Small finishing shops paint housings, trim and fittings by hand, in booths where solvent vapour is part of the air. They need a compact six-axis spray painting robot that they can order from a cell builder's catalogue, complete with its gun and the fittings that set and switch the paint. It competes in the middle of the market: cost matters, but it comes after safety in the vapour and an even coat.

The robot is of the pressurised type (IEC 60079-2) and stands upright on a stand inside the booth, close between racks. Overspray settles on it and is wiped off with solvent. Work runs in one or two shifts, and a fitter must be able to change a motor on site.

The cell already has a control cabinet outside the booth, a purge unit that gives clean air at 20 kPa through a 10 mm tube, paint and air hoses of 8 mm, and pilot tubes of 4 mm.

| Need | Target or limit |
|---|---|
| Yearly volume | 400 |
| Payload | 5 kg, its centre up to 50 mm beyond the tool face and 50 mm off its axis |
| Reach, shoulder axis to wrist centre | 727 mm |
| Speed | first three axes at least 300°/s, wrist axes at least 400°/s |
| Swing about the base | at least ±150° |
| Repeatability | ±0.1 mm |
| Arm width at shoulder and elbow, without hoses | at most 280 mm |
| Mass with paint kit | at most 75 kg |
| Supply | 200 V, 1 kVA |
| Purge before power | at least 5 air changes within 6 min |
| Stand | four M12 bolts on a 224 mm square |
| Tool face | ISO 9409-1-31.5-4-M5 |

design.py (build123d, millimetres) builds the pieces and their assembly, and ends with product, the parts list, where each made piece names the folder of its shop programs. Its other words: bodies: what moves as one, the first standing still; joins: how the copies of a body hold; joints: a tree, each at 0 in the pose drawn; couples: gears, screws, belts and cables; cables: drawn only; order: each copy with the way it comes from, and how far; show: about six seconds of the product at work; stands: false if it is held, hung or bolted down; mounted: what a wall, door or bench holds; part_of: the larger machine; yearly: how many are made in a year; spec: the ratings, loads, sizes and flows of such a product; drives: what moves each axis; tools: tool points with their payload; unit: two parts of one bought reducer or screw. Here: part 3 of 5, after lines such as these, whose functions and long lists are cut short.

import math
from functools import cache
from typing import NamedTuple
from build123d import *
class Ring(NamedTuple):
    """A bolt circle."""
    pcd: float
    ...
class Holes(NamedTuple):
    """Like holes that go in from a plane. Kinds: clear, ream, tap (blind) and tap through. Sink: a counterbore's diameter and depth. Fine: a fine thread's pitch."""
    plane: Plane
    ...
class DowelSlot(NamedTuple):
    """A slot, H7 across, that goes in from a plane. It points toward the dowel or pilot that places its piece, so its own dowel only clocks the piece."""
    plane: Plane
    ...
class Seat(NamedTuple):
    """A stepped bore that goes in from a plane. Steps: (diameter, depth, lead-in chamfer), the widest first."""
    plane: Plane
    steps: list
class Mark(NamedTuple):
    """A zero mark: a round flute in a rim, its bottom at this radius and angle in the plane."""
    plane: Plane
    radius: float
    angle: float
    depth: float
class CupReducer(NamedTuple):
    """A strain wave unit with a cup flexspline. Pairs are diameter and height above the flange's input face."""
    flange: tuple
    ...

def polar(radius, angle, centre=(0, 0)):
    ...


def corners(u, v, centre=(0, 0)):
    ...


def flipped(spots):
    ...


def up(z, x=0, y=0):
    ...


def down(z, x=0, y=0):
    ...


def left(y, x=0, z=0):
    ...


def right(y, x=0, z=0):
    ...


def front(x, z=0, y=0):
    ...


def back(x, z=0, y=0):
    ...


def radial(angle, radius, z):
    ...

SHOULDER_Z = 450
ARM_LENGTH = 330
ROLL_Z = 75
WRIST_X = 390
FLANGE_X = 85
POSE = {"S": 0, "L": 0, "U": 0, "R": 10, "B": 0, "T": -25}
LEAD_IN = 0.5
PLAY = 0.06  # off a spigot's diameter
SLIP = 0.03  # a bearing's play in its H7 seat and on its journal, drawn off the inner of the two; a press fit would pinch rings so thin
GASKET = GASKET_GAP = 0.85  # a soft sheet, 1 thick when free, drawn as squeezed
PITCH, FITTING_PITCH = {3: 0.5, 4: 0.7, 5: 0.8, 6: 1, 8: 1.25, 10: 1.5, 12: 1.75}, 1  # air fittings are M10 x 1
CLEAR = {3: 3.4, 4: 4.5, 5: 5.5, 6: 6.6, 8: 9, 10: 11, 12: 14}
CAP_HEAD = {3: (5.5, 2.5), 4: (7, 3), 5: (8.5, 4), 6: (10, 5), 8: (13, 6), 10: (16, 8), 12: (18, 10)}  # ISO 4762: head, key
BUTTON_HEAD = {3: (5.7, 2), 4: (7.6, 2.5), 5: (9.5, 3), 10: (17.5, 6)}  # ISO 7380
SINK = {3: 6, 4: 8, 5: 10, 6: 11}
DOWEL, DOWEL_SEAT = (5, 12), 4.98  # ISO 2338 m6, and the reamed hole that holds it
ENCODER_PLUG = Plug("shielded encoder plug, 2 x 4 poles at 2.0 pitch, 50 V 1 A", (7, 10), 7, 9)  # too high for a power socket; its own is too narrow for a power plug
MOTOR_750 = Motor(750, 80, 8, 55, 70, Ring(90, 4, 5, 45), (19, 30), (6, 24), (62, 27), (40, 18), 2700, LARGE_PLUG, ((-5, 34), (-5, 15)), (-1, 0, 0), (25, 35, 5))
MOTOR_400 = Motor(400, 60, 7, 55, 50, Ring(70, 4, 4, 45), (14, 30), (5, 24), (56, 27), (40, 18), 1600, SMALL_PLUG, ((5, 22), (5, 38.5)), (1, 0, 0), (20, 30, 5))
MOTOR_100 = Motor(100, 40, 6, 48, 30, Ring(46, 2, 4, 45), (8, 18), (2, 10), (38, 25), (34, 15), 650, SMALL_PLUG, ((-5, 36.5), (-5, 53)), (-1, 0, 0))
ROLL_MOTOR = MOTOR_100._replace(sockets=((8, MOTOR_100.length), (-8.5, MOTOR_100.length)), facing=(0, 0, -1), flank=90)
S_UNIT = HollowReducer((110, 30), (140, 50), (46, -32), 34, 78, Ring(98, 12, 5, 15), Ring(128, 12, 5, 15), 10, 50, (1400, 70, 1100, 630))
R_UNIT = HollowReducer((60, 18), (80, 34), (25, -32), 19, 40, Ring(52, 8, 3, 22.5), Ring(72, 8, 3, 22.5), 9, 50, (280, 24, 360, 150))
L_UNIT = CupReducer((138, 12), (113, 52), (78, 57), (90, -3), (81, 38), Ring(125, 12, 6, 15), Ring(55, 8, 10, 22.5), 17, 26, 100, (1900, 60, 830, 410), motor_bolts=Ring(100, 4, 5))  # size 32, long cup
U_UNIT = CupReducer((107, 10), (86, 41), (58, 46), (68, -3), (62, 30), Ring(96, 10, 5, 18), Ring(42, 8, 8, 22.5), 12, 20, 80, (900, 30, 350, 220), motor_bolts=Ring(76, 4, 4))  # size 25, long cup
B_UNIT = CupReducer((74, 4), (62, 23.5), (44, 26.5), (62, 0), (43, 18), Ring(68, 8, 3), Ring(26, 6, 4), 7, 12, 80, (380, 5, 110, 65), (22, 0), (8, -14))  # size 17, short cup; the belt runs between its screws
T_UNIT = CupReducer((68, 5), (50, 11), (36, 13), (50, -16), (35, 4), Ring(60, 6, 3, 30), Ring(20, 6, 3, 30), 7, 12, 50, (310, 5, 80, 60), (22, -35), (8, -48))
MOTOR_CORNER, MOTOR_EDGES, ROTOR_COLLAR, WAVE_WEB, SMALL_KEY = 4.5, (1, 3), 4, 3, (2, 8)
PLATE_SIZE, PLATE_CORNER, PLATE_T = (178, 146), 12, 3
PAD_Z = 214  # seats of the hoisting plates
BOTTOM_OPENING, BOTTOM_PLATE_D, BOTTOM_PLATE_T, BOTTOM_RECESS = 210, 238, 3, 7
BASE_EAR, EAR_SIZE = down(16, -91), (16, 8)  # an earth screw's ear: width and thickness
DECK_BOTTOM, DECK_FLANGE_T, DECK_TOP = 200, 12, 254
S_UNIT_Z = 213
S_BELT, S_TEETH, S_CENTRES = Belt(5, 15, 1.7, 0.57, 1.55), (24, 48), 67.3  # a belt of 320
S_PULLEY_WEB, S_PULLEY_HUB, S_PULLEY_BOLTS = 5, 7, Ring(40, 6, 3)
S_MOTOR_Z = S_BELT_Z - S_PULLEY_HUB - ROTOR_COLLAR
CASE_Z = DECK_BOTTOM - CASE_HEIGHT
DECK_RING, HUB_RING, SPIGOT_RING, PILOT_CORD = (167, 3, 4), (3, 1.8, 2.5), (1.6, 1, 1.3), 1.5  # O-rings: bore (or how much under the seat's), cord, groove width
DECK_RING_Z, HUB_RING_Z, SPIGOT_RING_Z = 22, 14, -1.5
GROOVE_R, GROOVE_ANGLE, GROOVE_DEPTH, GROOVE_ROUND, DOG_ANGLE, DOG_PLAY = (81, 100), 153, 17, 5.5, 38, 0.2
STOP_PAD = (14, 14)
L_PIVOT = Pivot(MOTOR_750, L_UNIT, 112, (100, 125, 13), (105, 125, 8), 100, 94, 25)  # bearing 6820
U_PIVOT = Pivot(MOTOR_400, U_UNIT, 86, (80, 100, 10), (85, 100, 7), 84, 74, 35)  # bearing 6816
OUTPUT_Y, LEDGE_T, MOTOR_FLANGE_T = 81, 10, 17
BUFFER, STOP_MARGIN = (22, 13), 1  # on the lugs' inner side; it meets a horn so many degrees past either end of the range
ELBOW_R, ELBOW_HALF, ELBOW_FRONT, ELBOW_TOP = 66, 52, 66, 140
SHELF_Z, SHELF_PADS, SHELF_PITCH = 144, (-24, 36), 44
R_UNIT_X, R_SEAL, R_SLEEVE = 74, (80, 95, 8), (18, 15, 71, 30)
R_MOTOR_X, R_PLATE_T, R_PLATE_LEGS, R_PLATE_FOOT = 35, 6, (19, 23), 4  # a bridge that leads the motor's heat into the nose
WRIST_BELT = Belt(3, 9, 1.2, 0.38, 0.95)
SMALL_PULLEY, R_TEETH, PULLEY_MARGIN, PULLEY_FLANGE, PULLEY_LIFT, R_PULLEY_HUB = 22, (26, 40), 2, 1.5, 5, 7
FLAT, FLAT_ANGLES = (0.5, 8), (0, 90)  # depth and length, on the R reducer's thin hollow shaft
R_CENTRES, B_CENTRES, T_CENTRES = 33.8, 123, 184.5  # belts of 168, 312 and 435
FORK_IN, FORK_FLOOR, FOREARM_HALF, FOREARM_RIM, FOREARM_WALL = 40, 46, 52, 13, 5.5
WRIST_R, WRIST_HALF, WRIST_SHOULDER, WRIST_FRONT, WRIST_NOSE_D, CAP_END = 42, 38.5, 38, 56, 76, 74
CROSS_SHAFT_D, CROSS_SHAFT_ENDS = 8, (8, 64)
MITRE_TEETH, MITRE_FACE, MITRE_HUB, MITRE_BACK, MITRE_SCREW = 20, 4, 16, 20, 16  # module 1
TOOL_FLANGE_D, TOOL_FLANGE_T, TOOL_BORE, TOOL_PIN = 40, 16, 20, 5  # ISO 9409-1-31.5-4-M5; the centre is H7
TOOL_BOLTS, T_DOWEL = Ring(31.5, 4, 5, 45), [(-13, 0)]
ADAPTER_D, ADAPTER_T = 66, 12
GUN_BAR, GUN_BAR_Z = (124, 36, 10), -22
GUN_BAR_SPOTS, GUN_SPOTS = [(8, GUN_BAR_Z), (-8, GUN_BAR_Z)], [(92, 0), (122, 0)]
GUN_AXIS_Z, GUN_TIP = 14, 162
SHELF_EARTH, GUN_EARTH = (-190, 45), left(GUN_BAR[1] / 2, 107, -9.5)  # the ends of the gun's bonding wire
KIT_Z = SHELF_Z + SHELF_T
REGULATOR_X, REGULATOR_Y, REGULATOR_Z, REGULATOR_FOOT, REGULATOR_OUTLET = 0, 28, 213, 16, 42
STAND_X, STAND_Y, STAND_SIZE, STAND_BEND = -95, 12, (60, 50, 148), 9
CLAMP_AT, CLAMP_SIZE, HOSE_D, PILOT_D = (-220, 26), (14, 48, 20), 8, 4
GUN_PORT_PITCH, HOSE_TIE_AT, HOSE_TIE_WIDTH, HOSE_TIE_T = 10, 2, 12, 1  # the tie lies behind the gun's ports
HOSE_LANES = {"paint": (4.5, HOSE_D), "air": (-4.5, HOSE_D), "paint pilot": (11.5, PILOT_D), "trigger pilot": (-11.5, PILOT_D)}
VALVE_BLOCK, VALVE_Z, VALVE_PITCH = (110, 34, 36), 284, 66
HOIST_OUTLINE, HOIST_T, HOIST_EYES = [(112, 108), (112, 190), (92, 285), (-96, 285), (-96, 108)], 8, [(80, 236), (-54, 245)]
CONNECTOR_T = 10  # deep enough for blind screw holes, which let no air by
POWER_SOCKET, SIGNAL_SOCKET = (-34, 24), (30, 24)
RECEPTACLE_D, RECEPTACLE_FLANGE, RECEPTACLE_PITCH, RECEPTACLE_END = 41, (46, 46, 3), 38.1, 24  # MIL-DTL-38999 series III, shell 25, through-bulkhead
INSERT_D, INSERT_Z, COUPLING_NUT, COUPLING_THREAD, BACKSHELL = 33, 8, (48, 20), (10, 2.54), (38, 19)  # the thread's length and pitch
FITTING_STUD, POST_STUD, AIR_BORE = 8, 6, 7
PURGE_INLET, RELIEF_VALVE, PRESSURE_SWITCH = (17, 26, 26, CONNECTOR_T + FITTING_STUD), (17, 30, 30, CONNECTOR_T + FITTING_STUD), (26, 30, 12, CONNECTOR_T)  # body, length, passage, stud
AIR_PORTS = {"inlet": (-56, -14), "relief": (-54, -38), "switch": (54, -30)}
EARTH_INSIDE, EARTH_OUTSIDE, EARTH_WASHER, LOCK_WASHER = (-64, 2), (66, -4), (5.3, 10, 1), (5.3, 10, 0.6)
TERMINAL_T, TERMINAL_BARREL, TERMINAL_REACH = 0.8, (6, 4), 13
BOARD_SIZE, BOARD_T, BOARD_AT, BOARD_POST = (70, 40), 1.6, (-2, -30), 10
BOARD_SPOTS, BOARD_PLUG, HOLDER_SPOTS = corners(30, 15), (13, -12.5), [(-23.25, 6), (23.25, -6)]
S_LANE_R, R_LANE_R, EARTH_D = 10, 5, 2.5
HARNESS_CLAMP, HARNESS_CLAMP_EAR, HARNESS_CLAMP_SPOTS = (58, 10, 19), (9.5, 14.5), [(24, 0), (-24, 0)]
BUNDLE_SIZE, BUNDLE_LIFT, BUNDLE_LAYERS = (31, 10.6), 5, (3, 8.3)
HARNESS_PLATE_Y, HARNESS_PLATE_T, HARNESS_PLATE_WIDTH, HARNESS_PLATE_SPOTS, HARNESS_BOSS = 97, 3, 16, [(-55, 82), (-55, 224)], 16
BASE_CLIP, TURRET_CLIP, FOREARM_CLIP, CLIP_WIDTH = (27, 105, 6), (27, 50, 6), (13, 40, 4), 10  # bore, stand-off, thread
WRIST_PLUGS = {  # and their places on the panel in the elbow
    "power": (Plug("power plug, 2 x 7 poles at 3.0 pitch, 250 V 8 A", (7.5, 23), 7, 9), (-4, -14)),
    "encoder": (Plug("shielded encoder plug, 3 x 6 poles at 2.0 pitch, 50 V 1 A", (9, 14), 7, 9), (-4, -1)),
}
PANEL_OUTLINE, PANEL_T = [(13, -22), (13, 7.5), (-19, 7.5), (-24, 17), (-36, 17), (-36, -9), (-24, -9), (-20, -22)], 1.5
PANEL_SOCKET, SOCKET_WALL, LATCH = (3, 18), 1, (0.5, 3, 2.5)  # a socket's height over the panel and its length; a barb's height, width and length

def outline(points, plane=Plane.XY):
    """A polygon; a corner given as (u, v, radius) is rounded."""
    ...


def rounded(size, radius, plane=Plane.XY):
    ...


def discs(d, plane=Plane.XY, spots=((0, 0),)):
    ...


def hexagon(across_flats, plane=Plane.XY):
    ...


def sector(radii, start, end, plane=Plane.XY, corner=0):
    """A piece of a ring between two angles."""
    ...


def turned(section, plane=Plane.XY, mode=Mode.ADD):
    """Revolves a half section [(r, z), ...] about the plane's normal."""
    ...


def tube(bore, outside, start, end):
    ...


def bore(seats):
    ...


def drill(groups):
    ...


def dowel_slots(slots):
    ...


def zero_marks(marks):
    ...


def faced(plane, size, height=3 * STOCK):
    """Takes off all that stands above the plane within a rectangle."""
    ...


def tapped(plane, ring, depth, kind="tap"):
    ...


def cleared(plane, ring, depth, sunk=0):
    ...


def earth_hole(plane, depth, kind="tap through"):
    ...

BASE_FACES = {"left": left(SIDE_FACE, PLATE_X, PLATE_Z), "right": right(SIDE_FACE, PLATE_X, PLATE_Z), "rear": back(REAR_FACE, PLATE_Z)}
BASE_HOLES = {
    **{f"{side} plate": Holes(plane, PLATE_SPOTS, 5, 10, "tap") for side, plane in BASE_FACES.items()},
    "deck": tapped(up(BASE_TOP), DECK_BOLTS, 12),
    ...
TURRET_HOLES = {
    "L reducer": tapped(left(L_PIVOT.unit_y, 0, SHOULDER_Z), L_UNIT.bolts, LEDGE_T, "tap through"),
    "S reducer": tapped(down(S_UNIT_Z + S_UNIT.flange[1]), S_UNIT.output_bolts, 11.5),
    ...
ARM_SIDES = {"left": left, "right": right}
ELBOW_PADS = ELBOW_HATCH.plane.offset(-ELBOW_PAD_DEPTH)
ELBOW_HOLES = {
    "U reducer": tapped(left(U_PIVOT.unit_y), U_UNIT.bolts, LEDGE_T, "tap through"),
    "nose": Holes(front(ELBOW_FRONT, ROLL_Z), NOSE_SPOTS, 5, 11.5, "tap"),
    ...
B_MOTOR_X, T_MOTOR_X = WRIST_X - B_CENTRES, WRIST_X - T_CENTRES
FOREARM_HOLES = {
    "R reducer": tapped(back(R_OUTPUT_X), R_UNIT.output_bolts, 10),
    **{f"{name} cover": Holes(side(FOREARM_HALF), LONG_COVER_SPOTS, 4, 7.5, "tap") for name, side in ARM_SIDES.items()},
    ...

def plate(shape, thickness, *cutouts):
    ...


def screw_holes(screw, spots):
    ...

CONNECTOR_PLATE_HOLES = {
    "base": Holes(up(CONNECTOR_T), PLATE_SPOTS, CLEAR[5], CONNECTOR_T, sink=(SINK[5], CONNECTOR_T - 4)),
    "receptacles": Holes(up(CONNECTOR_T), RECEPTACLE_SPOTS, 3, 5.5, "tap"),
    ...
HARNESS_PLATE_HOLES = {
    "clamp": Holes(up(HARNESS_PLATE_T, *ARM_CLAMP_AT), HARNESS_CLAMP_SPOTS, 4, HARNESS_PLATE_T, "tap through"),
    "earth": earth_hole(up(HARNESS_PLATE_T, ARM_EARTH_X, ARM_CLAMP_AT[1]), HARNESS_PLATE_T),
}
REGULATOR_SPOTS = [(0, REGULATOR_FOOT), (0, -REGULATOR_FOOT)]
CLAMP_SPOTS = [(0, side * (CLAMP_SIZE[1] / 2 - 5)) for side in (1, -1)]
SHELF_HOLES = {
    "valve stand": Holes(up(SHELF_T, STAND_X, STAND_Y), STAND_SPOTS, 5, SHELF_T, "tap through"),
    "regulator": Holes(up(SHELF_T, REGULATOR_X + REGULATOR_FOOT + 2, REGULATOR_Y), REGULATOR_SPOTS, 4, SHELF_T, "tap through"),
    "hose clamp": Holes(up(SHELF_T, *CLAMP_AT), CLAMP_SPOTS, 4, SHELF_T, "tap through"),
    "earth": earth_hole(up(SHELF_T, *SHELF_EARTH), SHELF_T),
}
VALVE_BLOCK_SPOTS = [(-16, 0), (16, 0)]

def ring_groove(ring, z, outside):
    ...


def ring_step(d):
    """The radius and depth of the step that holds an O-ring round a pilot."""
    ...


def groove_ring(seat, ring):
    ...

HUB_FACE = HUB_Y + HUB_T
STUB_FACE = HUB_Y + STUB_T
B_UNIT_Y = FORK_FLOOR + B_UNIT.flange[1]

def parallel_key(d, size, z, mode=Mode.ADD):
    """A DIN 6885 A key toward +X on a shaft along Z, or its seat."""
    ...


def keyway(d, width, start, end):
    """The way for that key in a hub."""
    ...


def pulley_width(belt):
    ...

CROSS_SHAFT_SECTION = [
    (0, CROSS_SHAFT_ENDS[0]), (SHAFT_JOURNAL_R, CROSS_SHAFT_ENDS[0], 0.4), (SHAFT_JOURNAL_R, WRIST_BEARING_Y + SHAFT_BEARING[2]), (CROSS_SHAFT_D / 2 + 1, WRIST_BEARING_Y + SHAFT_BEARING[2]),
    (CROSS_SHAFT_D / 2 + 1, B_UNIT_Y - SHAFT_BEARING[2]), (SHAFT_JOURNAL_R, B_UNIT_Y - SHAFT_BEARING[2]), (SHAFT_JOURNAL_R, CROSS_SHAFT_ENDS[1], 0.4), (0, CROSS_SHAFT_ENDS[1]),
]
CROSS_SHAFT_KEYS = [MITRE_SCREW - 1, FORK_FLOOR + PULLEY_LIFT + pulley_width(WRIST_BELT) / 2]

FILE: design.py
def make_cross_shaft():
    with BuildPart() as shaft:
        turned(CROSS_SHAFT_SECTION)
        for z in CROSS_SHAFT_KEYS:
            parallel_key(CROSS_SHAFT_D, SMALL_KEY, z, Mode.SUBTRACT)
    return shaft.part


def make_shaft_key():
    with BuildPart() as key:
        parallel_key(CROSS_SHAFT_D, SMALL_KEY, 0)
    return key.part


TOOL_PIN_SPOT = [(TOOL_BOLTS.pcd / 2, 0)]
TOOL_FLANGE_SECTION = [(0, -2), ((T_UNIT.pilot - PLAY) / 2, -2, 0.3), ((T_UNIT.pilot - PLAY) / 2, 0), (TOOL_FLANGE_D / 2, 0, LEAD_IN), (TOOL_FLANGE_D / 2, TOOL_FLANGE_T, 0.3), (0, TOOL_FLANGE_T)]
TOOL_FLANGE_SEATS = {"tool pilot": Seat(up(TOOL_FLANGE_T), [(TOOL_BORE, 6, 0.3)])}
TOOL_FLANGE_HOLES = {
    "reducer": cleared(up(TOOL_FLANGE_T), T_UNIT.output_bolts, TOOL_FLANGE_T, 10),  # the heads lie 1 behind the bore's floor
    "tool": tapped(up(TOOL_FLANGE_T), TOOL_BOLTS, 7.5),
    "pin": Holes(up(TOOL_FLANGE_T), TOOL_PIN_SPOT, TOOL_PIN, 7, "ream"),
}
TOOL_FLANGE_SLOTS = [DowelSlot(down(0), spot, (0, 0), 6) for spot in T_DOWEL]
TOOL_FLANGE_MARKS = [Mark(up(TOOL_FLANGE_T), TOOL_FLANGE_D / 2 - 1, 180, 9)]


def make_tool_flange():
    with BuildPart() as flange:
        turned(TOOL_FLANGE_SECTION)
        bore(TOOL_FLANGE_SEATS)
        drill(TOOL_FLANGE_HOLES)
        dowel_slots(TOOL_FLANGE_SLOTS)
        zero_marks(TOOL_FLANGE_MARKS)
    return flange.part


# Gun bracket

ADAPTER_SECTION = [(0, -4), ((TOOL_BORE - PLAY) / 2, -4, LEAD_IN), ((TOOL_BORE - PLAY) / 2, 0), (ADAPTER_D / 2, 0, LEAD_IN), (ADAPTER_D / 2, ADAPTER_T, LEAD_IN), (0, ADAPTER_T)]
ADAPTER_HOLES = {
    "flange": cleared(up(ADAPTER_T), TOOL_BOLTS, ADAPTER_T, 6),
    "bar": Holes(down(0), flipped(GUN_BAR_SPOTS), CLEAR[5], ADAPTER_T, sink=(SINK[5], 6)),
    "pin": Holes(down(0), TOOL_PIN_SPOT, DOWEL_SEAT, 6, "ream"),
}


def make_gun_adapter():
    with BuildPart() as adapter:
        turned(ADAPTER_SECTION)
        drill(ADAPTER_HOLES)
    return adapter.part


GUN_SEAT = GUN_BAR_Z + GUN_BAR[2] / 2
GUN_BAR_HOLES = {"adapter": Holes(back(ADAPTER_T), GUN_BAR_SPOTS, 5, 12, "tap"), "gun": Holes(down(GUN_SEAT - GUN_BAR[2]), GUN_SPOTS, CLEAR[5], GUN_BAR[2])}

def make_gun_bar():
    with BuildPart() as bar:
        with Locations((ADAPTER_T + GUN_BAR[0] / 2, 0, GUN_BAR_Z)):
            Box(*GUN_BAR)
        drill(GUN_BAR_HOLES)
    return bar.part


def make_battery_board():
    return plate(rounded(BOARD_SIZE, 2), BOARD_T, discs(3.2, spots=BOARD_SPOTS), discs(2.6, spots=HOLDER_SPOTS))


# Bought: servo motors. The origin is the middle of the mounting face, and the shaft points to +Z.

def sockets(motor):
    """The plugs that a motor takes, and the mouths of their sockets, which lie side by side on one flank."""
    return {kind: (plug, Plane(Rot(0, 0, motor.flank) * Plane((across, (motor.square + plug.size[0]) / 2 + SOCKET_WALL, -behind), (0, -1, 0), motor.facing).location))
            for kind, plug, (across, behind) in zip(("power", "encoder"), (motor.plug, ENCODER_PLUG), motor.sockets)}


def plug_section(plug, plane):
    high, wide = plug.size[0] / 2, plug.size[1] / 2
    return outline([(high, wide - 1.5), (high - 1.5, wide), (-high, wide), (-high, -wide), (high, -wide)], plane)


def barb(plane, side, z):
    """A latch's barb on the face at -X = side. Its ramp points to -Z, and its catch lies at z."""
    high, wide, long = LATCH
    extrude(outline([(-side, z), (-side - high, z), (-side, z - long)], Plane(plane.origin, plane.x_dir, -plane.y_dir)), wide / 2, both=True)


def socket_shell(plug, mouth, length):
    high, wide = (size / 2 + SOCKET_WALL for size in plug.size)
    extrude(outline(corners(high, wide), mouth), -length)
    extrude(plug_section(plug, mouth), -plug.nose, mode=Mode.SUBTRACT)
    extrude(outline(corners(SOCKET_WALL, LATCH[1] / 2 + 0.2, (-high, 0)), mouth.offset(0.1 - plug.nose / 2)), -LATCH[2] - 0.4, mode=Mode.SUBTRACT)


def journal_radius(motor):
    return motor.seal[0] / 2 if motor.seal else motor.shaft[0] / 2 + 2


@cache
def make_stator(motor):
    head = CAP_HEAD[motor.bolts.screw][0] + 1
    with BuildPart() as stator:
        with BuildSketch():
            Rectangle(motor.square, motor.square)
            Circle(motor.bolts.pcd / 2 + MOTOR_CORNER, mode=Mode.INTERSECT)
        extrude(amount=-motor.length)
        if motor.seal:
            for end, size in zip((-1, 0), MOTOR_EDGES):
                chamfer(stator.edges().group_by(Axis.Z)[end], size)
        for x, y in motor.bolts.spots:
            extrude(rounded((2 * head, 2 * head), head / 2 - 0.5, up(-motor.flange, x + math.copysign(head / 2, x), y + math.copysign(head / 2, y))), -motor.length, mode=Mode.SUBTRACT)
        extrude(screw_holes(motor.bolts.screw, motor.bolts.spots), -motor.flange, mode=Mode.SUBTRACT)
        turned([(0, 0), ((motor.pilot - PLAY) / 2, 0), ((motor.pilot - PLAY) / 2, 3, LEAD_IN), (0, 3)])
        journal, air_gap = journal_radius(motor) + 0.05, 0.27 * motor.square
        turned([(0, 3), (journal, 3), (journal, -motor.flange), (air_gap, -motor.flange), (air_gap, 5 - motor.length), (journal, 5 - motor.length), (journal, -motor.length), (0, -motor.length)], mode=Mode.SUBTRACT)
        if motor.seal:
            extrude(discs(motor.seal[1], up(3)), -motor.seal[2], mode=Mode.SUBTRACT)
        for plug, mouth in sockets(motor).values():
            socket_shell(plug, mouth, plug.nose + 3)
    return stator.part


@cache
def make_rotor(motor):
    d, length = motor.shaft
    journal, magnets, tail, disc = journal_radius(motor), 0.27 * motor.square - 0.5, -motor.length - motor.brake[1] - 6, -motor.length - 6
    with BuildPart() as rotor:
        turned([(0, tail), (3, tail), (3, disc - 3), (motor.brake[0] / 2 - 5, disc - 3), (motor.brake[0] / 2 - 5, disc), (journal, disc), (journal, 5.1 - motor.length), (magnets, 5.1 - motor.length),
                (magnets, -motor.flange - 0.1), (journal, -motor.flange - 0.1), (journal, ROTOR_COLLAR), (d / 2, ROTOR_COLLAR), (d / 2, length, LEAD_IN), (0, length)])
        parallel_key(d, motor.key, length - 1 - motor.key[1] / 2)
        if motor.seal:
            extrude(discs(5, up(length)), -12, mode=Mode.SUBTRACT)
    return rotor.part


def post_holes(motor):
    """Two of the threads in the brake's end plate."""
    return Holes(down(-motor.length - motor.brake[1]), HARNESS_CLAMP_SPOTS, 4, POST_STUD + 2, "tap")


@cache
def make_brake(motor):
    radius, top, bottom = motor.brake[0] / 2, -motor.length, -motor.length - motor.brake[1]
    with BuildPart() as brake:
        turned([(3.5, bottom), (radius, bottom, LEAD_IN), (radius, top), (radius - 4, top), (radius - 4, top - 9.2), (3.5, top - 9.2)])
        if motor.seal:
            drill({"posts": post_holes(motor)})
    return brake.part


@cache
def make_encoder(motor):
    radius, top = motor.encoder[0] / 2, -motor.length - motor.brake[1]
    with BuildPart() as encoder:
        turned([(0, top - motor.encoder[1]), (radius, top - motor.encoder[1], 2), (radius, top), (3.5, top), (3.5, top - 7), (0, top - 7)])
    return encoder.part


@cache
def make_motor_plug(plug):
    with BuildPart() as part:
        extrude(plug_section(plug, Plane.XY), -plug.nose)
        barb(Plane.XY, plug.size[0] / 2, -plug.nose / 2)
        extrude(rounded((plug.size[0] + 1.8, plug.size[1] + 1), 1), plug.body)
    return part.part


def make_panel_socket(plug):
    """It snaps into the panel from behind; its tail is the cable clamp."""
    (proud, length), (high, wide) = PANEL_SOCKET, (size / 2 + SOCKET_WALL for size in plug.size)
    with BuildPart() as part:
        socket_shell(plug, Plane.XY, length)
        for side in (1, -1):
            barb(down(0).rotated((0, 0, 90 * side)), wide, proud)
            extrude(outline(corners(high, 0.75, (0, side * (wide + 0.75))), up(-proud - PANEL_T)), -2)
    return part.part


# Bought: strain wave reducers with crossed roller output bearings; their teeth are left out

def raceway(unit):
    """Radius, height and half diagonal of the ring of crossed rollers."""
    if isinstance(unit, CupReducer):
        return unit.output[0] / 2, (unit.cup[1] + unit.bearing[1]) / 2, (unit.bearing[1] - unit.cup[1]) / 4
    return unit.body[0] / 2 - 3, (unit.body[1] + unit.flange[1]) / 2 - 2, (unit.flange[1] - unit.body[1]) / 5


def roller_section(unit, play=0.0):
    radius, z, half = raceway(unit)
    return [(radius - half - play, z), (radius, z - half - play), (radius + half + play, z), (radius, z + half + play)]


def make_output_bearing(unit):
    with BuildPart() as rollers:
        turned(roller_section(unit))
    return rollers.part


def cup_mouth(unit):
    return unit.spigot[1] + (4 if unit.shaft else 2)


def input_holes(unit):
    return tapped(down(0), unit.motor_bolts, 10)


def make_cup_circular_spline(unit):
    spigot, flange, bearing = ((d - PLAY) / 2 for d in (unit.spigot[0], unit.flange[0], unit.bearing[0]))
    with BuildPart() as case:
        turned([(0, 0), (flange, 0, LEAD_IN), (flange, unit.flange[1]), (0, unit.flange[1])])
        turned([(0, 0), (bearing, 0), (bearing, unit.bearing[1], LEAD_IN), (0, unit.bearing[1])])
        if unit.spigot[1]:
            turned([(0, 0), (spigot, 0), (spigot, unit.spigot[1], LEAD_IN), (0, unit.spigot[1])])
        if unit.shaft and unit.snout[1]:
            extrude(discs(unit.snout[0]), unit.snout[1])
        low = cup_mouth(unit) - 0.5 if unit.shaft else unit.spigot[1]
        steps = [(unit.output[0] + 0.2, unit.bearing[1] - unit.cup[1] + math.copysign(0.3, unit.output[0] - unit.cup[0]), 0), (unit.cup[0] + 0.2, unit.bearing[1] - low, 0)]
        bore({"inside": Seat(up(unit.bearing[1]), steps + ([(unit.shaft[0] + 2.1, unit.bearing[1] - unit.shaft[1], 0)] if unit.shaft else []))})
        turned(roller_section(unit), mode=Mode.SUBTRACT)
        drill({"bolts": cleared(up(unit.flange[1]), unit.bolts, unit.flange[1])})
        if unit.motor_bolts:
            turned(ring_groove(groove_ring(unit.spigot[0], SPIGOT_RING), SPIGOT_RING_Z, unit.spigot[0]), mode=Mode.SUBTRACT)
            drill({"motor flange": input_holes(unit)})
    return case.part


def make_cup_flexspline(unit, dowels=()):
    cup, output, face = unit.cup[0] / 2, (unit.output[0] - PLAY) / 2, unit.output[1]
    with BuildPart() as flexspline:
        turned([(unit.pilot / 2, unit.cup[1] - 1.5), (cup - 1, unit.cup[1] - 1.5), (cup - 1, cup_mouth(unit)), (cup, cup_mouth(unit)), (cup, unit.cup[1]),
                (output, unit.cup[1]), (output, face, LEAD_IN), (unit.pilot / 2, face, LEAD_IN)])
        turned(roller_section(unit, 0.05), mode=Mode.SUBTRACT)
        drill({"output": tapped(up(face), unit.output_bolts, unit.thread, "tap through")})
        if unit.motor_bolts:
            step, depth = ring_step(unit.pilot)
            extrude(discs(2 * step, up(face)), -depth, mode=Mode.SUBTRACT)
        if dowels:
            extrude(discs(DOWEL[0], up(face), dowels), -6.5, mode=Mode.SUBTRACT)
    return flexspline.part


def make_cup_wave_generator(unit, motor=None):
    cam, low = unit.cup[0] / 2 - 1.1, cup_mouth(unit)
    with BuildPart() as wave:
        if motor:
            shoulder, tip = ROTOR_COLLAR - MOTOR_FLANGE_T, motor.shaft[1] - MOTOR_FLANGE_T
            extrude(discs(2 * cam, up(low)), tip - low)
            extrude(discs(motor.shaft[0] + 12, up(shoulder + 1)), tip + WAVE_WEB - shoulder - 1)
            bore({"shaft": Seat(down(shoulder + 1), [(motor.shaft[0], tip - shoulder - 1, LEAD_IN), (CLEAR[5], tip + WAVE_WEB - shoulder, 0)])})
            keyway(motor.shaft[0], motor.key[0], shoulder, tip)
        else:
            (d, end), collar = unit.shaft, unit.snout[1] - 1
            extrude(discs(2 * cam, up(low)), (unit.cup[1] - low) / 2)
            turned([(0, low), (d / 2 + 1, low), (d / 2 + 1, collar), (d / 2, collar), (d / 2, end, LEAD_IN), (0, end)])
            parallel_key(d, SMALL_KEY, collar - 5.5)
    return wave.part


def make_hollow_circular_spline(unit):
    shaft, cup, race = unit.shaft[0] / 2 + 0.05, unit.cam / 2 + 1.2, raceway(unit)[0] - 0.1
    with BuildPart() as case:
        turned([(shaft, 0), ((unit.body[0] - PLAY) / 2, 0, LEAD_IN), ((unit.body[0] - PLAY) / 2, unit.body[1] - 0.5), (race, unit.body[1] - 0.5),
                (race, unit.flange[1] - 4.5), (cup, unit.flange[1] - 4.5), (cup, 5), (shaft, 5)])
        turned(roller_section(unit), mode=Mode.SUBTRACT)
        drill({"bolts": tapped(down(0), unit.bolts, unit.thread, "tap through")})
    return case.part


def make_hollow_flexspline(unit):
    shaft, cup, race, rim, top = unit.shaft[0] / 2 + 0.05, unit.cam / 2 + 0.1, raceway(unit)[0], (unit.flange[0] - PLAY) / 2, unit.flange[1]
    with BuildPart() as flexspline:
        turned([(shaft, top - 3), (cup, top - 3), (cup, 6), (cup + 1, 6), (cup + 1, top - 4), (race, top - 4), (race, unit.body[1]), (rim, unit.body[1], LEAD_IN), (rim, top, LEAD_IN), (shaft, top)])
        turned(roller_section(unit, 0.05), mode=Mode.SUBTRACT)
        drill({"output": cleared(up(top), unit.output_bolts, top - unit.body[1])})
    return flexspline.part


def make_hollow_wave_generator(unit, end_bolts=None):
    shaft, end = unit.shaft[0] / 2, unit.shaft[1]
    with BuildPart() as wave:
        turned([(unit.bore / 2, end), (shaft, end, LEAD_IN), (shaft, 5.1), (unit.cam / 2, 5.1), (unit.cam / 2, 16), (shaft, 16), (shaft, unit.flange[1] - 1), (unit.bore / 2, unit.flange[1] - 1)])
        if end_bolts:
            drill({"pulley": tapped(down(end), end_bolts, unit.thread, "tap through")})
        else:
            for angle in FLAT_ANGLES:
                faced(radial(angle, shaft - FLAT[0], end + pulley_screw_z(WRIST_BELT, R_PULLEY_HUB)), (shaft, FLAT[1]))
    return wave.part


# Bought: bearings, seals, belts, gears and fasteners

def ball_row(size, play=0.0):
    """The line between a bearing's rings, round its balls, which are drawn as a ridge of the inner ring"""
    land, ball = size[0] / 2 + 0.165 * (size[1] - size[0]) + play, 0.1 * (size[1] - size[0])
    return [(land, 0), (land, size[2] / 2 - ball), (land + ball, size[2] / 2), (land, size[2] / 2 + ball), (land, size[2])]


def make_inner_ring(size):
    with BuildPart() as ring:
        turned([(size[0] / 2, 0), *ball_row(size), (size[0] / 2, size[2])])
    return ring.part


def make_outer_ring(size):
    outside = (size[1] - SLIP) / 2
    with BuildPart() as ring:
        turned([(outside, 0, 0.3), (outside, size[2], 0.3), *ball_row(size, 0.15)[::-1]])
    return ring.part


def make_lip_seal(size):
    """As it is before fitting: its lip reaches 0.2 into the shaft, and its rubber rim 0.15 into the bore."""
    shaft, outside, width = size[0] / 2, size[1] / 2 + 0.15, size[2]
    with BuildPart() as seal:
        turned([(outside, 0, 0.3), (outside, width), (shaft + 0.6, width), (shaft - 0.2, 0.35 * width), (shaft + 0.6, 0.15 * width), (shaft + 1.8, 0.15 * width),
                (shaft + 1.8, width - 1.5), (outside - 1.5, width - 1.5), (outside - 1.5, 0)])
    return seal.part


def make_o_ring(size):
    with BuildPart() as ring:
        Torus((size[0] + size[1]) / 2, size[1] / 2)
    return ring.part


def pulley_radius(belt, teeth):
    return teeth * belt.pitch / (2 * math.pi) - belt.cord


def flange_radius(belt, teeth):
    return pulley_radius(belt, teeth) + belt.back + 0.3


def pulley_screw_z(belt, hub):
    return pulley_width(belt) + hub / 2 if hub else pulley_width(belt) / 2


def pulley_rim(belt, teeth, flanged):
    radius = pulley_radius(belt, teeth)
    with BuildPart() as rim:
        with BuildSketch():
            Circle(radius)
            with PolarLocations(radius - belt.groove / 3, teeth, 180 / teeth):
                Circle(belt.groove, mode=Mode.SUBTRACT)
        extrude(amount=pulley_width(belt))
        for z in (0, pulley_width(belt) - PULLEY_FLANGE) if flanged else ():
            extrude(discs(2 * flange_radius(belt, teeth), up(z)), PULLEY_FLANGE)
    return rim.part


@cache
def make_pulley(pulley):
    belt, width = pulley.belt, pulley_width(pulley.belt)
    with BuildPart() as part:
        add(pulley_rim(belt, pulley.teeth, pulley.flanged))
        if pulley.hub:
            extrude(discs(2 * pulley_radius(belt, pulley.teeth) - 1, up(width)), pulley.hub)
        extrude(discs(pulley.bore), width + pulley.hub, mode=Mode.SUBTRACT)
        if pulley.key:
            keyway(pulley.bore, pulley.key, 0, width + pulley.hub)
        for angle in pulley.screw_angles:
            extrude(discs(pulley.screw, radial(angle, 0, pulley_screw_z(belt, pulley.hub))), pulley_radius(belt, pulley.teeth) + 3, mode=Mode.SUBTRACT)
    return part.part


def make_turret_pulley():
    with BuildPart() as part:
        add(pulley_rim(S_BELT, S_TEETH[1], True))
        bore({"shaft": Seat(up(pulley_width(S_BELT)), [(S_UNIT.shaft[0], pulley_width(S_BELT) - S_PULLEY_WEB, LEAD_IN), (S_UNIT.bore, pulley_width(S_BELT), 0)])})
        drill({"shaft": cleared(down(0), S_PULLEY_BOLTS, S_PULLEY_WEB)})
    return part.part


def make_belt(profile, teeth, centres):
    """Its back, from the motor's pulley at the origin to the driven one on +X; the teeth are left out"""
    small, large = (pulley_radius(profile, count) for count in teeth)
    leave = 90 + math.degrees(math.asin((large - small) / centres))
    with BuildPart() as belt:
        with BuildSketch(up(PULLEY_MARGIN)):
            for back_of_belt, mode in ((profile.back, Mode.ADD), (0, Mode.SUBTRACT)):
                near = [polar(small + back_of_belt, a) for a in (leave, 180, -leave)]
                far = [polar(large + back_of_belt, a, (centres, 0)) for a in (-leave, 0, leave)]
                with BuildLine():
                    ThreePointArc(*near)
                    Line(near[2], far[0])
                    ThreePointArc(*far)
                    Line(far[2], near[0])
                make_face(mode=mode)
        extrude(amount=profile.width)
    return belt.part


def tooth_flank(module, teeth, backlash, count=5):
    """Radius and half angle (degrees) along an involute flank, from its foot to the tip."""
    pitch, pressure = module * teeth / 2, math.radians(20)
    base, tip = pitch * math.cos(pressure), pitch + module
    foot = max(base, pitch - 1.25 * module)
    involute = lambda angle: math.tan(angle) - angle
    half = (math.pi * module / 2 - backlash) / (2 * pitch) + involute(pressure)
    radii = [foot + (tip - foot) * k / (count - 1) for k in range(count)]
    return [(r, math.degrees(half - involute(math.acos(min(base / r, 1))))) for r in radii]


@cache
def make_mitre_gear():
    """The apex of its cones is the origin."""
    cone, lean = MITRE_TEETH / math.sqrt(2), math.sqrt(0.5)
    toe = 1 - MITRE_FACE / cone
    flank = [(r * math.cos(math.radians(a)) - cone, r * math.sin(math.radians(a))) for r, a in tooth_flank(1, 2 * cone, 0.14, 4)]
    flank = [(-1.6, flank[0][1]), *flank]
    tooth, root = flank + flipped(flank[::-1]), ((cone - 1.25) * lean, (cone + 1.25) * lean)
    with BuildPart() as one:
        loft([outline([(u * share, v * share) for u, v in tooth], Plane((cone * lean * share, 0, cone * lean * share), (1, 0, -1), (1, 0, 1))) for share in (toe + 0.01, 0.99)], ruled=True)
    with BuildPart() as gear:
        turned([(CROSS_SHAFT_D / 2, root[1] * toe), (root[0] * toe, root[1] * toe), root, (MITRE_HUB / 2, sum(root) - MITRE_HUB / 2),
                (MITRE_HUB / 2, MITRE_BACK, 0.3), (CROSS_SHAFT_D / 2, MITRE_BACK, 0.3)])
        with PolarLocations(0, MITRE_TEETH):
            add(one.part)
        keyway(CROSS_SHAFT_D, SMALL_KEY[0], 0, MITRE_BACK)
        extrude(discs(3, front(0, MITRE_SCREW)), 9, mode=Mode.SUBTRACT)
    return gear.part


@cache
def make_screw(standard, d, length):
    tip = 0.12 * min(d, 5)
    with BuildPart() as screw:
        if standard == "ISO4026":
            top, key = 0, d / 2
            turned([(0, -length), (d / 2, -length, tip), (d / 2, 0), (0, 0)])
        elif standard == "ISO7380":
            top, (head, key) = 0.55 * d, BUTTON_HEAD[d]
            turned([(0, -length), (d / 2, -length, tip), (d / 2, 0), (head / 2, 0), (head / 2, 0.15 * top), (0.45 * head, 0.4 * top), (0.2 * head, top), (0, top)])
        else:
            top, (head, key) = d, CAP_HEAD[d]
            turned([(0, -length), (d / 2, -length, tip), (d / 2, 0), (head / 2, 0), (head / 2, top, 0.08 * d), (0, top)])
        extrude(hexagon(key, up(top)), -0.55 * (top or d), mode=Mode.SUBTRACT)
    return screw.part


def make_dowel():
    with BuildPart() as dowel:
        turned([(0, 0), (DOWEL[0] / 2, 0, LEAD_IN), (DOWEL[0] / 2, DOWEL[1], LEAD_IN), (0, DOWEL[1])])
    return dowel.part


def make_post(d, length):
    with BuildPart() as post:
        extrude(hexagon(CAP_HEAD[d][0], Plane.XY.rotated((0, 0, 30))), length)
        extrude(discs(d), -POST_STUD)
        extrude(discs(d, up(length)), -2 * d, mode=Mode.SUBTRACT)
    return post.part


def make_washer(size):
    with BuildPart() as washer:
        turned(tube(size[0], size[1], 0, size[2]))
    return washer.part


def make_stop_pad():
    """A straight bar as it lies bent against the groove's outer wall, from the groove's end at angle 0 to a little way into the dog."""
    return plate(sector((GROOVE_R[1] - STOP_PAD[0], GROOVE_R[1]), 0, GROOVE_ANGLE - DOG_ANGLE + 0.2, corner=GROOVE_ROUND), STOP_PAD[1])


def make_buffer():
    with BuildPart() as buffer:
        turned([(5, 0), (BUFFER[0] / 2, 0, 1), (BUFFER[0] / 2, BUFFER[1], 1), (5, BUFFER[1])])
    return buffer.part


def make_eye_bolt():
    """DIN 580 M8."""
    with BuildPart() as bolt:
        turned([(0, -13), (4, -13, 0.6), (4, 0), (10, 0), (10, 6, 2), (0, 6)])
        with Locations(right(0, 0, 19)):
            Torus(14, 3.6)
    return bolt.part


# Bought: electrics and purge air, on the connector plate

def insert_key(plane, play=0.0):
    return outline(corners(1.5 + play, 1.5 + play, (0, INSERT_D / 2 - 0.5)), plane)


def contacts(plane):
    return discs(1.6, plane, [(0, 0), *(spot for k in (1, 2, 3) for spot in Ring(9 * k, 6 * k, 0).spots)])


@cache
def make_receptacle():
    """It takes a plug on either side: the cabinet's cable outside, the harness inside."""
    with BuildPart() as receptacle:
        add(plate(rounded(RECEPTACLE_FLANGE[:2], 4), RECEPTACLE_FLANGE[2], screw_holes(3, corners(RECEPTACLE_PITCH / 2, RECEPTACLE_PITCH / 2))))
        turned([(0, -RECEPTACLE_END), (RECEPTACLE_D / 2, -RECEPTACLE_END, 1), (RECEPTACLE_D / 2, RECEPTACLE_END, 1), (0, RECEPTACLE_END)])
        for insert in (up(INSERT_Z), down(-INSERT_Z)):
            extrude(discs(INSERT_D, insert), RECEPTACLE_END, mode=Mode.SUBTRACT)
            extrude(insert_key(insert), 14)
        extrude(contacts(up(INSERT_Z)), 9)
    return receptacle.part


@cache
def make_harness_plug():
    """The origin is the end of the receptacle's shell; the contacts are left out"""
    nose, thread = RECEPTACLE_END - INSERT_Z, COUPLING_THREAD[0]
    with BuildPart() as plug:
        turned([(0, -nose), (INSERT_D / 2 - 0.1, -nose, LEAD_IN), (INSERT_D / 2 - 0.1, 0), (RECEPTACLE_D / 2, 0), (RECEPTACLE_D / 2, -thread), (COUPLING_NUT[0] / 2, -thread, 1),
                (COUPLING_NUT[0] / 2, COUPLING_NUT[1] - thread, 1), (BACKSHELL[0] / 2, COUPLING_NUT[1] - thread), (BACKSHELL[0] / 2, BACKSHELL[1], LEAD_IN), (0, BACKSHELL[1])])
        extrude(insert_key(Plane.XY, 0.1), -nose, mode=Mode.SUBTRACT)
    return plug.part


def make_earth_terminal():
    with BuildPart() as terminal:
        turned(tube(5.3, 9, 0, TERMINAL_T))
        extrude(outline(corners(2, 2, (5.5, 0))), TERMINAL_T)
        extrude(rounded(TERMINAL_BARREL, 1.5, front(TERMINAL_REACH, TERMINAL_BARREL[1] / 2)), -7)
    return terminal.part


def make_harness_clamp():
    """Its two halves and their rubber liners are drawn as one, squeezed onto the bundle"""
    (length, width, height), (ear, grip) = HARNESS_CLAMP, HARNESS_CLAMP_EAR
    with BuildPart() as clamp:
        extrude(rounded((length, width), 4), height)
        extrude(rounded(BUNDLE_SIZE, 1, left(0, 0, BUNDLE_LIFT + BUNDLE_SIZE[1] / 2)), width, both=True, mode=Mode.SUBTRACT)
        for side in (1, -1):
            faced(up(grip, side * length / 2), (2 * ear, 2 * width))
        extrude(screw_holes(4, HARNESS_CLAMP_SPOTS), grip, mode=Mode.SUBTRACT)
    return clamp.part


def make_cable_clip(d, height, thread):
    """A ring along X on a hexagon stand-off; its hinge and catch are left out"""
    with BuildPart() as clip:
        extrude(hexagon(CAP_HEAD[thread][0] - 2), height)
        extrude(discs(thread), -POST_STUD)
        extrude(discs(d + 5, front(0, height)), CLIP_WIDTH / 2, both=True)
        extrude(discs(d, front(0, height)), CLIP_WIDTH, both=True, mode=Mode.SUBTRACT)
    return clip.part


def make_air_fitting(body, length, passage, stud):
    """A body on a hexagon, with an M10 x 1 stud toward -Z."""
    with BuildPart() as fitting:
        extrude(hexagon(17), 6)
        turned([(0, -stud), (5, -stud, LEAD_IN), (5, 6), (body / 2 - 0.5, 6), (body / 2 - 0.5, length, 1), (0, length)])
        extrude(discs(AIR_BORE, up(-stud)), stud + passage, mode=Mode.SUBTRACT)
    return fitting.part


def make_inline_fitting(body, length, outlets, passage):
    """A body that screws onto a fitting's stud, with its outlets in the far end."""
    with BuildPart() as fitting:
        turned([(5, 0), (body / 2, 0, LEAD_IN), (body / 2, length, 1), (0, length), (0, FITTING_STUD + 6), (5, FITTING_STUD + 6)])
        extrude(discs(passage, up(length), outlets), FITTING_STUD + 2 - length, mode=Mode.SUBTRACT)
    return fitting.part


# Bought: the paint kit

GUN_PORTS = [Plane((82, k * GUN_PORT_PITCH, 70), (0, 1, 0), (-1, 0, 1)) for k in (-1, 0, 1)]


def make_hose_tie():
    with BuildPart() as tie:
        for wall, mode in ((HOSE_TIE_T, Mode.ADD), (0, Mode.SUBTRACT)):
            with BuildSketch(up(0, EARTH_D / 2)):
                SlotOverall(2 * GUN_PORT_PITCH + HOSE_D + EARTH_D + 2 * wall, HOSE_D + 2 * wall)
            extrude(amount=HOSE_TIE_WIDTH, mode=mode)
    return tie.part


def make_gun():
    with BuildPart() as gun:
        extrude(rounded((56, GUN_BAR[1]), 3, up(GUN_SEAT, 107)), 15)  # manifold
        extrude(rounded((34, 34), 5, front(80, GUN_AXIS_Z)), 58)  # body
        turned([(0, 56), (10, 56, 2), (10, 64), (14, 64, 1), (14, 138), (12, 138), (12, 142), (17, 142, 1), (17, 153, 2), (10, 153), (10, 156), (2, 156), (1, 159), (0, 159)], front(0, GUN_AXIS_Z))  # piston cap, air cap, nozzle
        for side in (1, -1):  # horns
            extrude(rounded((6, 9), 2, front(153, GUN_AXIS_Z, side * 10)), GUN_TIP - 153, taper=8)
        extrude(rounded((36, 30), 6, up(GUN_AXIS_Z, 118)), 42)
        turned([(0, 50), (9, 50), (9, 62), (13, 62, 1), (13, 92, 3), (0, 92)], up(0, 118))  # fan adjuster
        for port in GUN_PORTS:
            turned([(0, -38), (3.5, -38), (3.5, -16), (4.8, -16), (4.8, 0, 1), (0, 0)], port)
        extrude(discs(5, up(GUN_SEAT), GUN_SPOTS), 9, mode=Mode.SUBTRACT)
        extrude(discs(5, GUN_EARTH), -7, mode=Mode.SUBTRACT)
    return gun.part


REGULATOR_HEIGHT = REGULATOR_Z - KIT_Z
REGULATOR_PORTS = {"in": back(-78, REGULATOR_HEIGHT), "out": up(REGULATOR_HEIGHT + REGULATOR_OUTLET, -4)}


def make_regulator():
    with BuildPart() as regulator:
        extrude(rounded((34, 44), 4, up(0, 7)), 5)
        extrude(discs(13), REGULATOR_HEIGHT)
        turned([(0, -78), (5, -78), (5, -62), (15, -62, 2), (20, -34), (29, -34, 1), (29, -22, 1), (25, -22), (25, 10, 2), (0, 10)], front(0, REGULATOR_HEIGHT))
        extrude(discs(10, REGULATOR_PORTS["out"]), -22)
        extrude(discs(10, front(0, REGULATOR_HEIGHT)), 10, mode=Mode.SUBTRACT)
        extrude(discs(CLEAR[4], up(0, REGULATOR_FOOT + 2), REGULATOR_SPOTS), 5, mode=Mode.SUBTRACT)
    return regulator.part


def make_gauge():
    with BuildPart() as gauge:
        turned([(0, -FITTING_STUD), (5, -FITTING_STUD, LEAD_IN), (5, 0), (8, 0), (8, 8), (33, 8, 3), (33, 32, 1), (30, 32), (30, 30), (0, 30)])
    return gauge.part


VALVE_OUTLETS = [back(-VALVE_BLOCK[0] / 2 - 18, z, VALVE_BLOCK[1] / 2 + y) for y, z in ((-8, -7), (0, 7), (8, -7))]
VALVE_INLETS = {"paint": front(VALVE_BLOCK[0] / 2 + 12, 0, VALVE_BLOCK[1] / 2), "air": down(-VALVE_BLOCK[2] / 2 - 18, -42, VALVE_BLOCK[1] / 2)}
VALVE_SPOTS = [(side * VALVE_PITCH / 2, VALVE_BLOCK[1] / 2) for side in (1, -1)]


def make_valve_block():
    with BuildPart() as block:
        extrude(rounded((VALVE_BLOCK[0], VALVE_BLOCK[2]), 2, left(0)), VALVE_BLOCK[1])
        for port in [*VALVE_OUTLETS, *VALVE_INLETS.values()]:
            extrude(discs(10, port), -20)
            extrude(hexagon(12, port.offset(-7)), -14)
        extrude(discs(CLEAR[5], left(0), VALVE_BLOCK_SPOTS), VALVE_BLOCK[1], mode=Mode.SUBTRACT)
        extrude(discs(10, up(VALVE_BLOCK[2] / 2), VALVE_SPOTS), -10, mode=Mode.SUBTRACT)
    return block.part


def make_hose_clamp():
    with BuildPart() as clamp:
        extrude(rounded(CLAMP_SIZE[:2], 3), CLAMP_SIZE[2])
        for lane, d in HOSE_LANES.values():
            extrude(discs(d, front(0, CLAMP_SIZE[2] / 2, lane)), CLAMP_SIZE[0], both=True, mode=Mode.SUBTRACT)
        extrude(screw_holes(4, CLAMP_SPOTS), CLAMP_SIZE[2], mode=Mode.SUBTRACT)
    return clamp.part


PILOT_PORT = down(14, 0, 26.5)


def make_pilot_valve():
    with BuildPart() as valve:
        extrude(hexagon(19), 8)
        turned([(0, -FITTING_STUD), (5, -FITTING_STUD, LEAD_IN), (5, 8), (21, 8, 3), (21, 42, 3), (9, 42), (9, 52, 2), (0, 52)])
        extrude(discs(9, PILOT_PORT), -20)  # the pilot air's elbow
        extrude(discs(7, left(0, 0, 29)), PILOT_PORT.origin.Y)
    return valve.part

# Where the links and their drives stand

BASE = Rot(0, 0, -90)
TURRET = BASE * Rot(0, 0, POSE["S"])
SHOULDER = TURRET * Pos(0, 0, SHOULDER_Z)
ARM = SHOULDER * Rot(0, POSE["L"], 0)
ARM_TOP = ARM * Pos(0, 0, ARM_LENGTH)
ELBOW = ARM_TOP * Rot(0, -POSE["U"], 0)
ROLL = ELBOW * Pos(0, 0, ROLL_Z)
FOREARM = ROLL * Rot(POSE["R"], 0, 0)
FORK = FOREARM * Pos(WRIST_X, 0, 0)
WRIST = FORK * Rot(0, -POSE["B"], 0)
TOOL = WRIST * Pos(FLANGE_X, 0, 0) * Rot(POSE["T"], 0, 0)


def on(frame, plane, turn=0):
    return frame * plane.location * Rot(0, 0, turn)


def point(frame, x=0, y=0, z=0):
    return [round(v, 3) for v in (frame * Pos(x, y, z)).position]


def way(frame, x=0, y=0, z=1):
    return [round(v, 6) for v in ((frame * Pos(x, y, z)).position - frame.position).normalized()]


def shift(frame, x, y, z):
    return point(Rot(*frame.orientation), x, y, z)


MOTORS = {"S": MOTOR_750, "L": MOTOR_750, "U": MOTOR_400, "R": ROLL_MOTOR, "B": MOTOR_100, "T": MOTOR_100}
UNITS = {"S": S_UNIT, "L": L_UNIT, "U": U_UNIT, "R": R_UNIT, "B": B_UNIT, "T": T_UNIT}
PIVOTS = {"L": L_PIVOT, "U": U_PIVOT}
MOTOR_AT = {
    "S": ("base", on(BASE, up(S_MOTOR_Z, S_CENTRES))),
    "L": ("turret", on(SHOULDER, left(L_PIVOT.unit_y - MOTOR_FLANGE_T))),
    "U": ("elbow", on(ELBOW, left(U_PIVOT.unit_y - MOTOR_FLANGE_T), 180)),
    "R": ("elbow", on(ROLL, front(R_MOTOR_X, R_CENTRES), 90)),
    "B": ("forearm", on(FOREARM, left(FORK_FLOOR, B_MOTOR_X), 90)),
    "T": ("forearm", on(FOREARM, right(FORK_FLOOR, T_MOTOR_X), -90)),
}
CASE_AT = {
    "S": ("base", on(BASE, up(S_UNIT_Z))),
    "L": ("turret", on(SHOULDER, left(L_PIVOT.unit_y))),
    "U": ("elbow", on(ELBOW, left(U_PIVOT.unit_y))),
    "R": ("elbow", on(ROLL, front(R_UNIT_X))),
    "B": ("forearm", on(FORK, right(-B_UNIT_Y))),
    "T": ("wrist", on(WRIST, front(WRIST_FRONT))),
}
OUTPUT_AT = {
    "S": ("turret", on(TURRET, up(S_UNIT_Z))),
    "L": ("lower arm", on(ARM, left(L_PIVOT.unit_y))),
    "U": ("lower arm", on(ARM_TOP, left(U_PIVOT.unit_y))),
    "R": ("forearm", on(FOREARM, front(R_UNIT_X))),
    "B": ("wrist", on(WRIST, right(-B_UNIT_Y))),
    "T": ("flange", on(TOOL, front(WRIST_FRONT - FLANGE_X))),
}
ROTOR_AT = {axis: frame for axis, (_, frame) in MOTOR_AT.items()}
WAVE_AT = {axis: frame for axis, (_, frame) in CASE_AT.items()} | {axis: ROTOR_AT[axis] * Pos(0, 0, MOTOR_FLANGE_T) for axis in "LU"}
WAVE_BODY = {axis: f"{axis} rotor" if axis in "LU" else f"{axis} input" for axis in UNITS}
CROSS_SHAFT = on(WRIST, right(0), 180 / MITRE_TEETH)
DECK = on(BASE, up(DECK_BOTTOM))
BELT_CASE = on(BASE, up(CASE_Z))
HUB_AT = {"L": on(ARM, right(-HUB_FACE)), "U": on(ARM_TOP, right(-HUB_FACE))}
STUB_AT = {"L": on(ARM, left(-STUB_FACE)), "U": on(ARM_TOP, left(-STUB_FACE))}
NOSE = on(ROLL, front(ELBOW_FRONT))

PANEL = on(ELBOW, ELBOW_PADS)
WRIST_SOCKET_AT = {kind: on(PANEL, up(PANEL_T + PANEL_SOCKET[0], *spot), turn) for (kind, (_, spot)), turn in zip(WRIST_PLUGS.items(), (90, -90))}
HARNESS_PLATE = on(ARM, right(HARNESS_PLATE_Y))
HARNESS_CLAMP_AT = {  # X runs across the bundle, Y along it
    "L": ("turret", on(SHOULDER, right(L_PIVOT.post - L_PIVOT.brake_y))),
    "arm": ("lower arm", on(HARNESS_PLATE, HARNESS_PLATE_HOLES["clamp"].plane)),
    "U": ("elbow", on(ELBOW, right(U_PIVOT.post - U_PIVOT.brake_y))),
}
CONNECTORS = on(BASE, BASE_FACES["rear"].offset(GASKET_GAP))
SHELF = on(ELBOW, up(SHELF_Z))
STAND = on(ELBOW, up(KIT_Z, STAND_X, STAND_Y))
VALVES = on(ELBOW, up(VALVE_Z, STAND_X, STAND_Y))
REGULATOR = on(ELBOW, up(KIT_Z, REGULATOR_X, REGULATOR_Y))

# The parts list: what each piece is, and the body and place of each of its copies.
# Screws other than plugs and earth screws take a sealing threadlocker, metal flanges in the pressurised wall take sealant, and gears take grease;
# none of these is a piece
# The blackened screws are of class 12.9, tightened by torque. The foundry treats every casting to T6 before it is machined.

PIECES, PLACES = {}, {}
BLUE, BLACK_STEEL, STAINLESS = "#0a62c4 paint", "blackened steel", "stainless steel"
CASTING, BILLET, SHEET_5052, SHEET_304 = "aluminium A356", "aluminium 6061-T6", "aluminium 5052-H32", "stainless steel 304"
MILD_STEEL, S355, C45, TEMPERED = "mild steel S235", "structural steel S355", "steel C45", "alloy steel 42CrMo4"
ACETAL, FKM, PTFE = "acetal (POM)", "rubber FKM", "expanded PTFE"


def made(name, material, finish, *places):
    PIECES[name], PLACES[name] = {"folder": name.lower().replace(" ", "_"), "material": material, "finish": finish}, list(places)


def bought(name, what, *places, **more):
    PIECES[name] = {"bought": what, **more}
    PLACES.setdefault(name, []).extend(places)


def in_holes(body, frame, holes, lift=0):
    return [(body, on(frame, holes.plane) * Pos(u, v, lift)) for u, v in holes.spots]


def screws(name, length, grip, body, frame, holes, standard="ISO4762", finish=BLACK_STEEL):
    """Screws in tapped holes, which clamp the thickness grip."""
    bought(name, f"{standard} M{holes.d}x{length}", *in_holes(body, frame, holes, grip), finish=finish)


def set_screw(name, d, length, body, frame, radius, z):
    bought(name, f"ISO4026 M{d}x{length}", (body, on(frame, front(radius + length, z))), finish=BLACK_STEEL)


def female(holes):
    return [{"male": False, "d": holes.d, "pitch": holes.pitch, "from": point(holes.plane.location, u, v), "to": point(holes.plane.location, u, v, -holes.depth)} for u, v in holes.spots]


def male(d, length, fine=0):
    return [{"male": True, "d": d, "pitch": fine or PITCH[d], "from": [0, 0, 0], "to": [0, 0, -length]}]


def centre_thread(plane, d, depth, fine=0):
    return Holes(plane, [(0, 0)], d, depth, fine=fine)


def output_holes(unit):
    return tapped(up(unit.output[1]), unit.output_bolts, unit.thread)


def small_end_holes(unit):
    return tapped(down(0), unit.bolts, unit.thread)


def o_ring(name, size, body, frame, z):
    bought(name, "ORING {:g}x{:g}".format(*size), (body, frame * Pos(0, 0, z)), material=FKM)


PULLEY_SEAT = tapped(down(S_UNIT.shaft[1]), S_PULLEY_BOLTS, S_UNIT.thread)

# Base
made("Base", CASTING, BLUE, ("base", BASE))
made("Plate gasket", PTFE, "white plastic", *(("base", on(BASE, face)) for face in BASE_FACES.values()))
made("Side plate", SHEET_304, STAINLESS, *(("base", on(BASE, BASE_FACES[side].offset(GASKET_GAP))) for side in ARM_SIDES))
made("Connector plate", SHEET_5052, "aluminium", ("base", CONNECTORS))
for side, grip in zip(BASE_FACES, (PLATE_T, PLATE_T, CONNECTOR_T - CONNECTOR_PLATE_HOLES["base"].sink[1])):
    screws("Plate screw", 12, GASKET_GAP + grip, "base", BASE, BASE_HOLES[f"{side} plate"], finish=STAINLESS)
made("Bottom gasket", PTFE, "white plastic", ("base", on(BASE, down(BOTTOM_RECESS))))
made("Bottom plate", MILD_STEEL, "zinc steel", ("base", on(BASE, down(BOTTOM_RECESS - GASKET_GAP))))
screws("Bottom plate screw", 10, GASKET_GAP + BOTTOM_PLATE_T, "base", BASE, BASE_HOLES["bottom plate"], "ISO7380")
bought("Eye bolt", "eye bolt DIN 580 M8", *in_holes("base", BASE, BASE_HOLES["eye bolts"]), finish="zinc steel", grams=50, threads=male(8, 13))
# The hoisting plates are transport fittings: they come off before the arm is run down to its lowest over the sides.
# The robot is hoisted folded, with L at -30 and U at -70 degrees, which brings its centre of mass over the middle of the four eyes.
made("Hoisting plate", MILD_STEEL, "#f2d414 paint", ("base", on(BASE, up(PAD_Z))), ("base", on(BASE, down(PAD_Z + HOIST_T))))
screws("Hoisting plate screw", 20, HOIST_T, "base", BASE, BASE_HOLES["hoisting plates"])

# Electrics and purge air
for name, insert, centre in (("Power", "25-43, 20 poles of 13 A and 23 of 7.5 A", POWER_SOCKET), ("Encoder", "25-61, 61 poles of 7.5 A", SIGNAL_SOCKET)):
    frame, (length, pitch) = on(CONNECTORS, up(CONNECTOR_T + GASKET_GAP, *centre)), COUPLING_THREAD
    bought("Receptacle gasket", "flange gasket for shell size 25, expanded PTFE", ("base", on(CONNECTORS, up(CONNECTOR_T, *centre))), material=PTFE, finish="white plastic")
    bought(f"{name} receptacle", f"sealed circular through-bulkhead receptacle {insert}, 600 V", ("base", frame), finish="nickel", grams=110,
           threads=[thread | {"male": True} for thread in female(centre_thread(down(-RECEPTACLE_END), RECEPTACLE_D, length + 2, pitch))])
    bought(f"{name} harness plug", f"keyed circular plug {insert}, 600 V, with cable clamp", ("base", on(frame, down(-RECEPTACLE_END))), finish="nickel", grams=80,
           threads=female(centre_thread(down(-length), RECEPTACLE_D, length, pitch)))
screws("Receptacle screw", 8, GASKET_GAP + RECEPTACLE_FLANGE[2], "base", CONNECTORS, CONNECTOR_PLATE_HOLES["receptacles"], finish=STAINLESS)
# Purge air comes in at 20 kPa and leaves at 2 kPa. The difference drives 29 and 34 L/min through two tubes of 4 mm bore to the two dead ends, the forearm's
# far end and the left arm cover, and from there back through every room to the flow switch. Five minutes at 45 L/min change the robot's 20 L eleven times.
bought("Purge inlet", "push-in union M10x1 for 10 mm tube, 1 MPa", ("base", on(CONNECTORS, up(CONNECTOR_T, *AIR_PORTS["inlet"]))), finish="brass", grams=22, threads=male(10, PURGE_INLET[3], FITTING_PITCH))
bought("Relief valve", "purge exhaust check valve M10x1, opens at 2 kPa", ("base", on(CONNECTORS, up(CONNECTOR_T, *AIR_PORTS["relief"]))), finish="brass", grams=30, threads=male(10, RELIEF_VALVE[3], FITTING_PITCH))
bought("Pressure switch", "differential pressure switch 1 kPa, 24 V 0.1 A, M10x1", ("base", on(CONNECTORS, down(0, *AIR_PORTS["switch"]))), finish="black plastic", grams=50, threads=male(10, PRESSURE_SWITCH[3], FITTING_PITCH))
MANIFOLD_AT, FLOW_SWITCH_AT = (on(CONNECTORS, down(0, *AIR_PORTS[port])) for port in ("inlet", "relief"))
STUD_SEAT = centre_thread(down(0), 10, FITTING_STUD + 2, FITTING_PITCH)
bought("Purge manifold", "Y-piece M10x1 female to two 6 mm tubes, 1 MPa", ("base", MANIFOLD_AT), finish="brass", grams=30, threads=female(STUD_SEAT))
bought("Flow switch", "in-line air flow switch, closes at 45 L/min, 24 V 0.1 A, M10x1 female", ("base", FLOW_SWITCH_AT), finish="black plastic", grams=40, threads=female(STUD_SEAT))
EARTH_POINTS = {  # each on a bare, machined face; the terminal's barrel points along X
    "plate": ("base", on(CONNECTORS, CONNECTOR_PLATE_HOLES["inner earth"].plane, -90)),
    "base": ("base", on(BASE, BASE_EAR)),
    "turret": ("turret", on(TURRET, TURRET_HOLES["earth"].plane)),
    "lower arm": ("lower arm", on(HARNESS_PLATE, HARNESS_PLATE_HOLES["earth"].plane)),
    "elbow": ("elbow", on(ELBOW, ELBOW_HOLES["earth"].plane, -90)),
    "forearm": ("forearm", on(FOREARM, FOREARM_HOLES["earth"].plane, 90)),
    "shelf": ("elbow", on(SHELF, SHELF_HOLES["earth"].plane, 35)),
    "gun": ("flange", on(TOOL, GUN_EARTH, -90)),
}
for body, frame in EARTH_POINTS.values():
    bought("Earth washer", "toothed lock washer DIN 6797 A5.3", (body, frame), material=SHEET_304, finish=STAINLESS)
    bought("Earth terminal", "crimp ring terminal M5 for two wires of 1.5 mm2", (body, on(frame, up(LOCK_WASHER[2]))), material="copper", finish="nickel")
    screws("Earth screw", 6, LOCK_WASHER[2] + TERMINAL_T, body, frame, earth_hole(up(0), 0), finish=STAINLESS)
bought("Bonding washer", "ISO7089 M5", *in_holes("base", CONNECTORS, CONNECTOR_PLATE_HOLES["outer earth"]), finish=STAINLESS)
screws("Bonding screw", 6, EARTH_WASHER[2], "base", CONNECTORS, CONNECTOR_PLATE_HOLES["outer earth"], finish=STAINLESS)
BOARD = on(CONNECTORS, down(-BOARD_POST, *BOARD_AT))
BOARD_SEAT = Holes(up(0), BOARD_SPOTS, 3, 6)
bought("Board post", "hexagon spacer M3 x 10, male and female", *in_holes("base", BOARD, BOARD_SEAT, -BOARD_POST), finish="brass", grams=2, threads=male(3, POST_STUD) + female(centre_thread(up(BOARD_POST), 3, 6)))
made("Battery board", "FR4", "green", ("base", BOARD))
screws("Board screw", 6, BOARD_T, "base", BOARD, BOARD_SEAT)
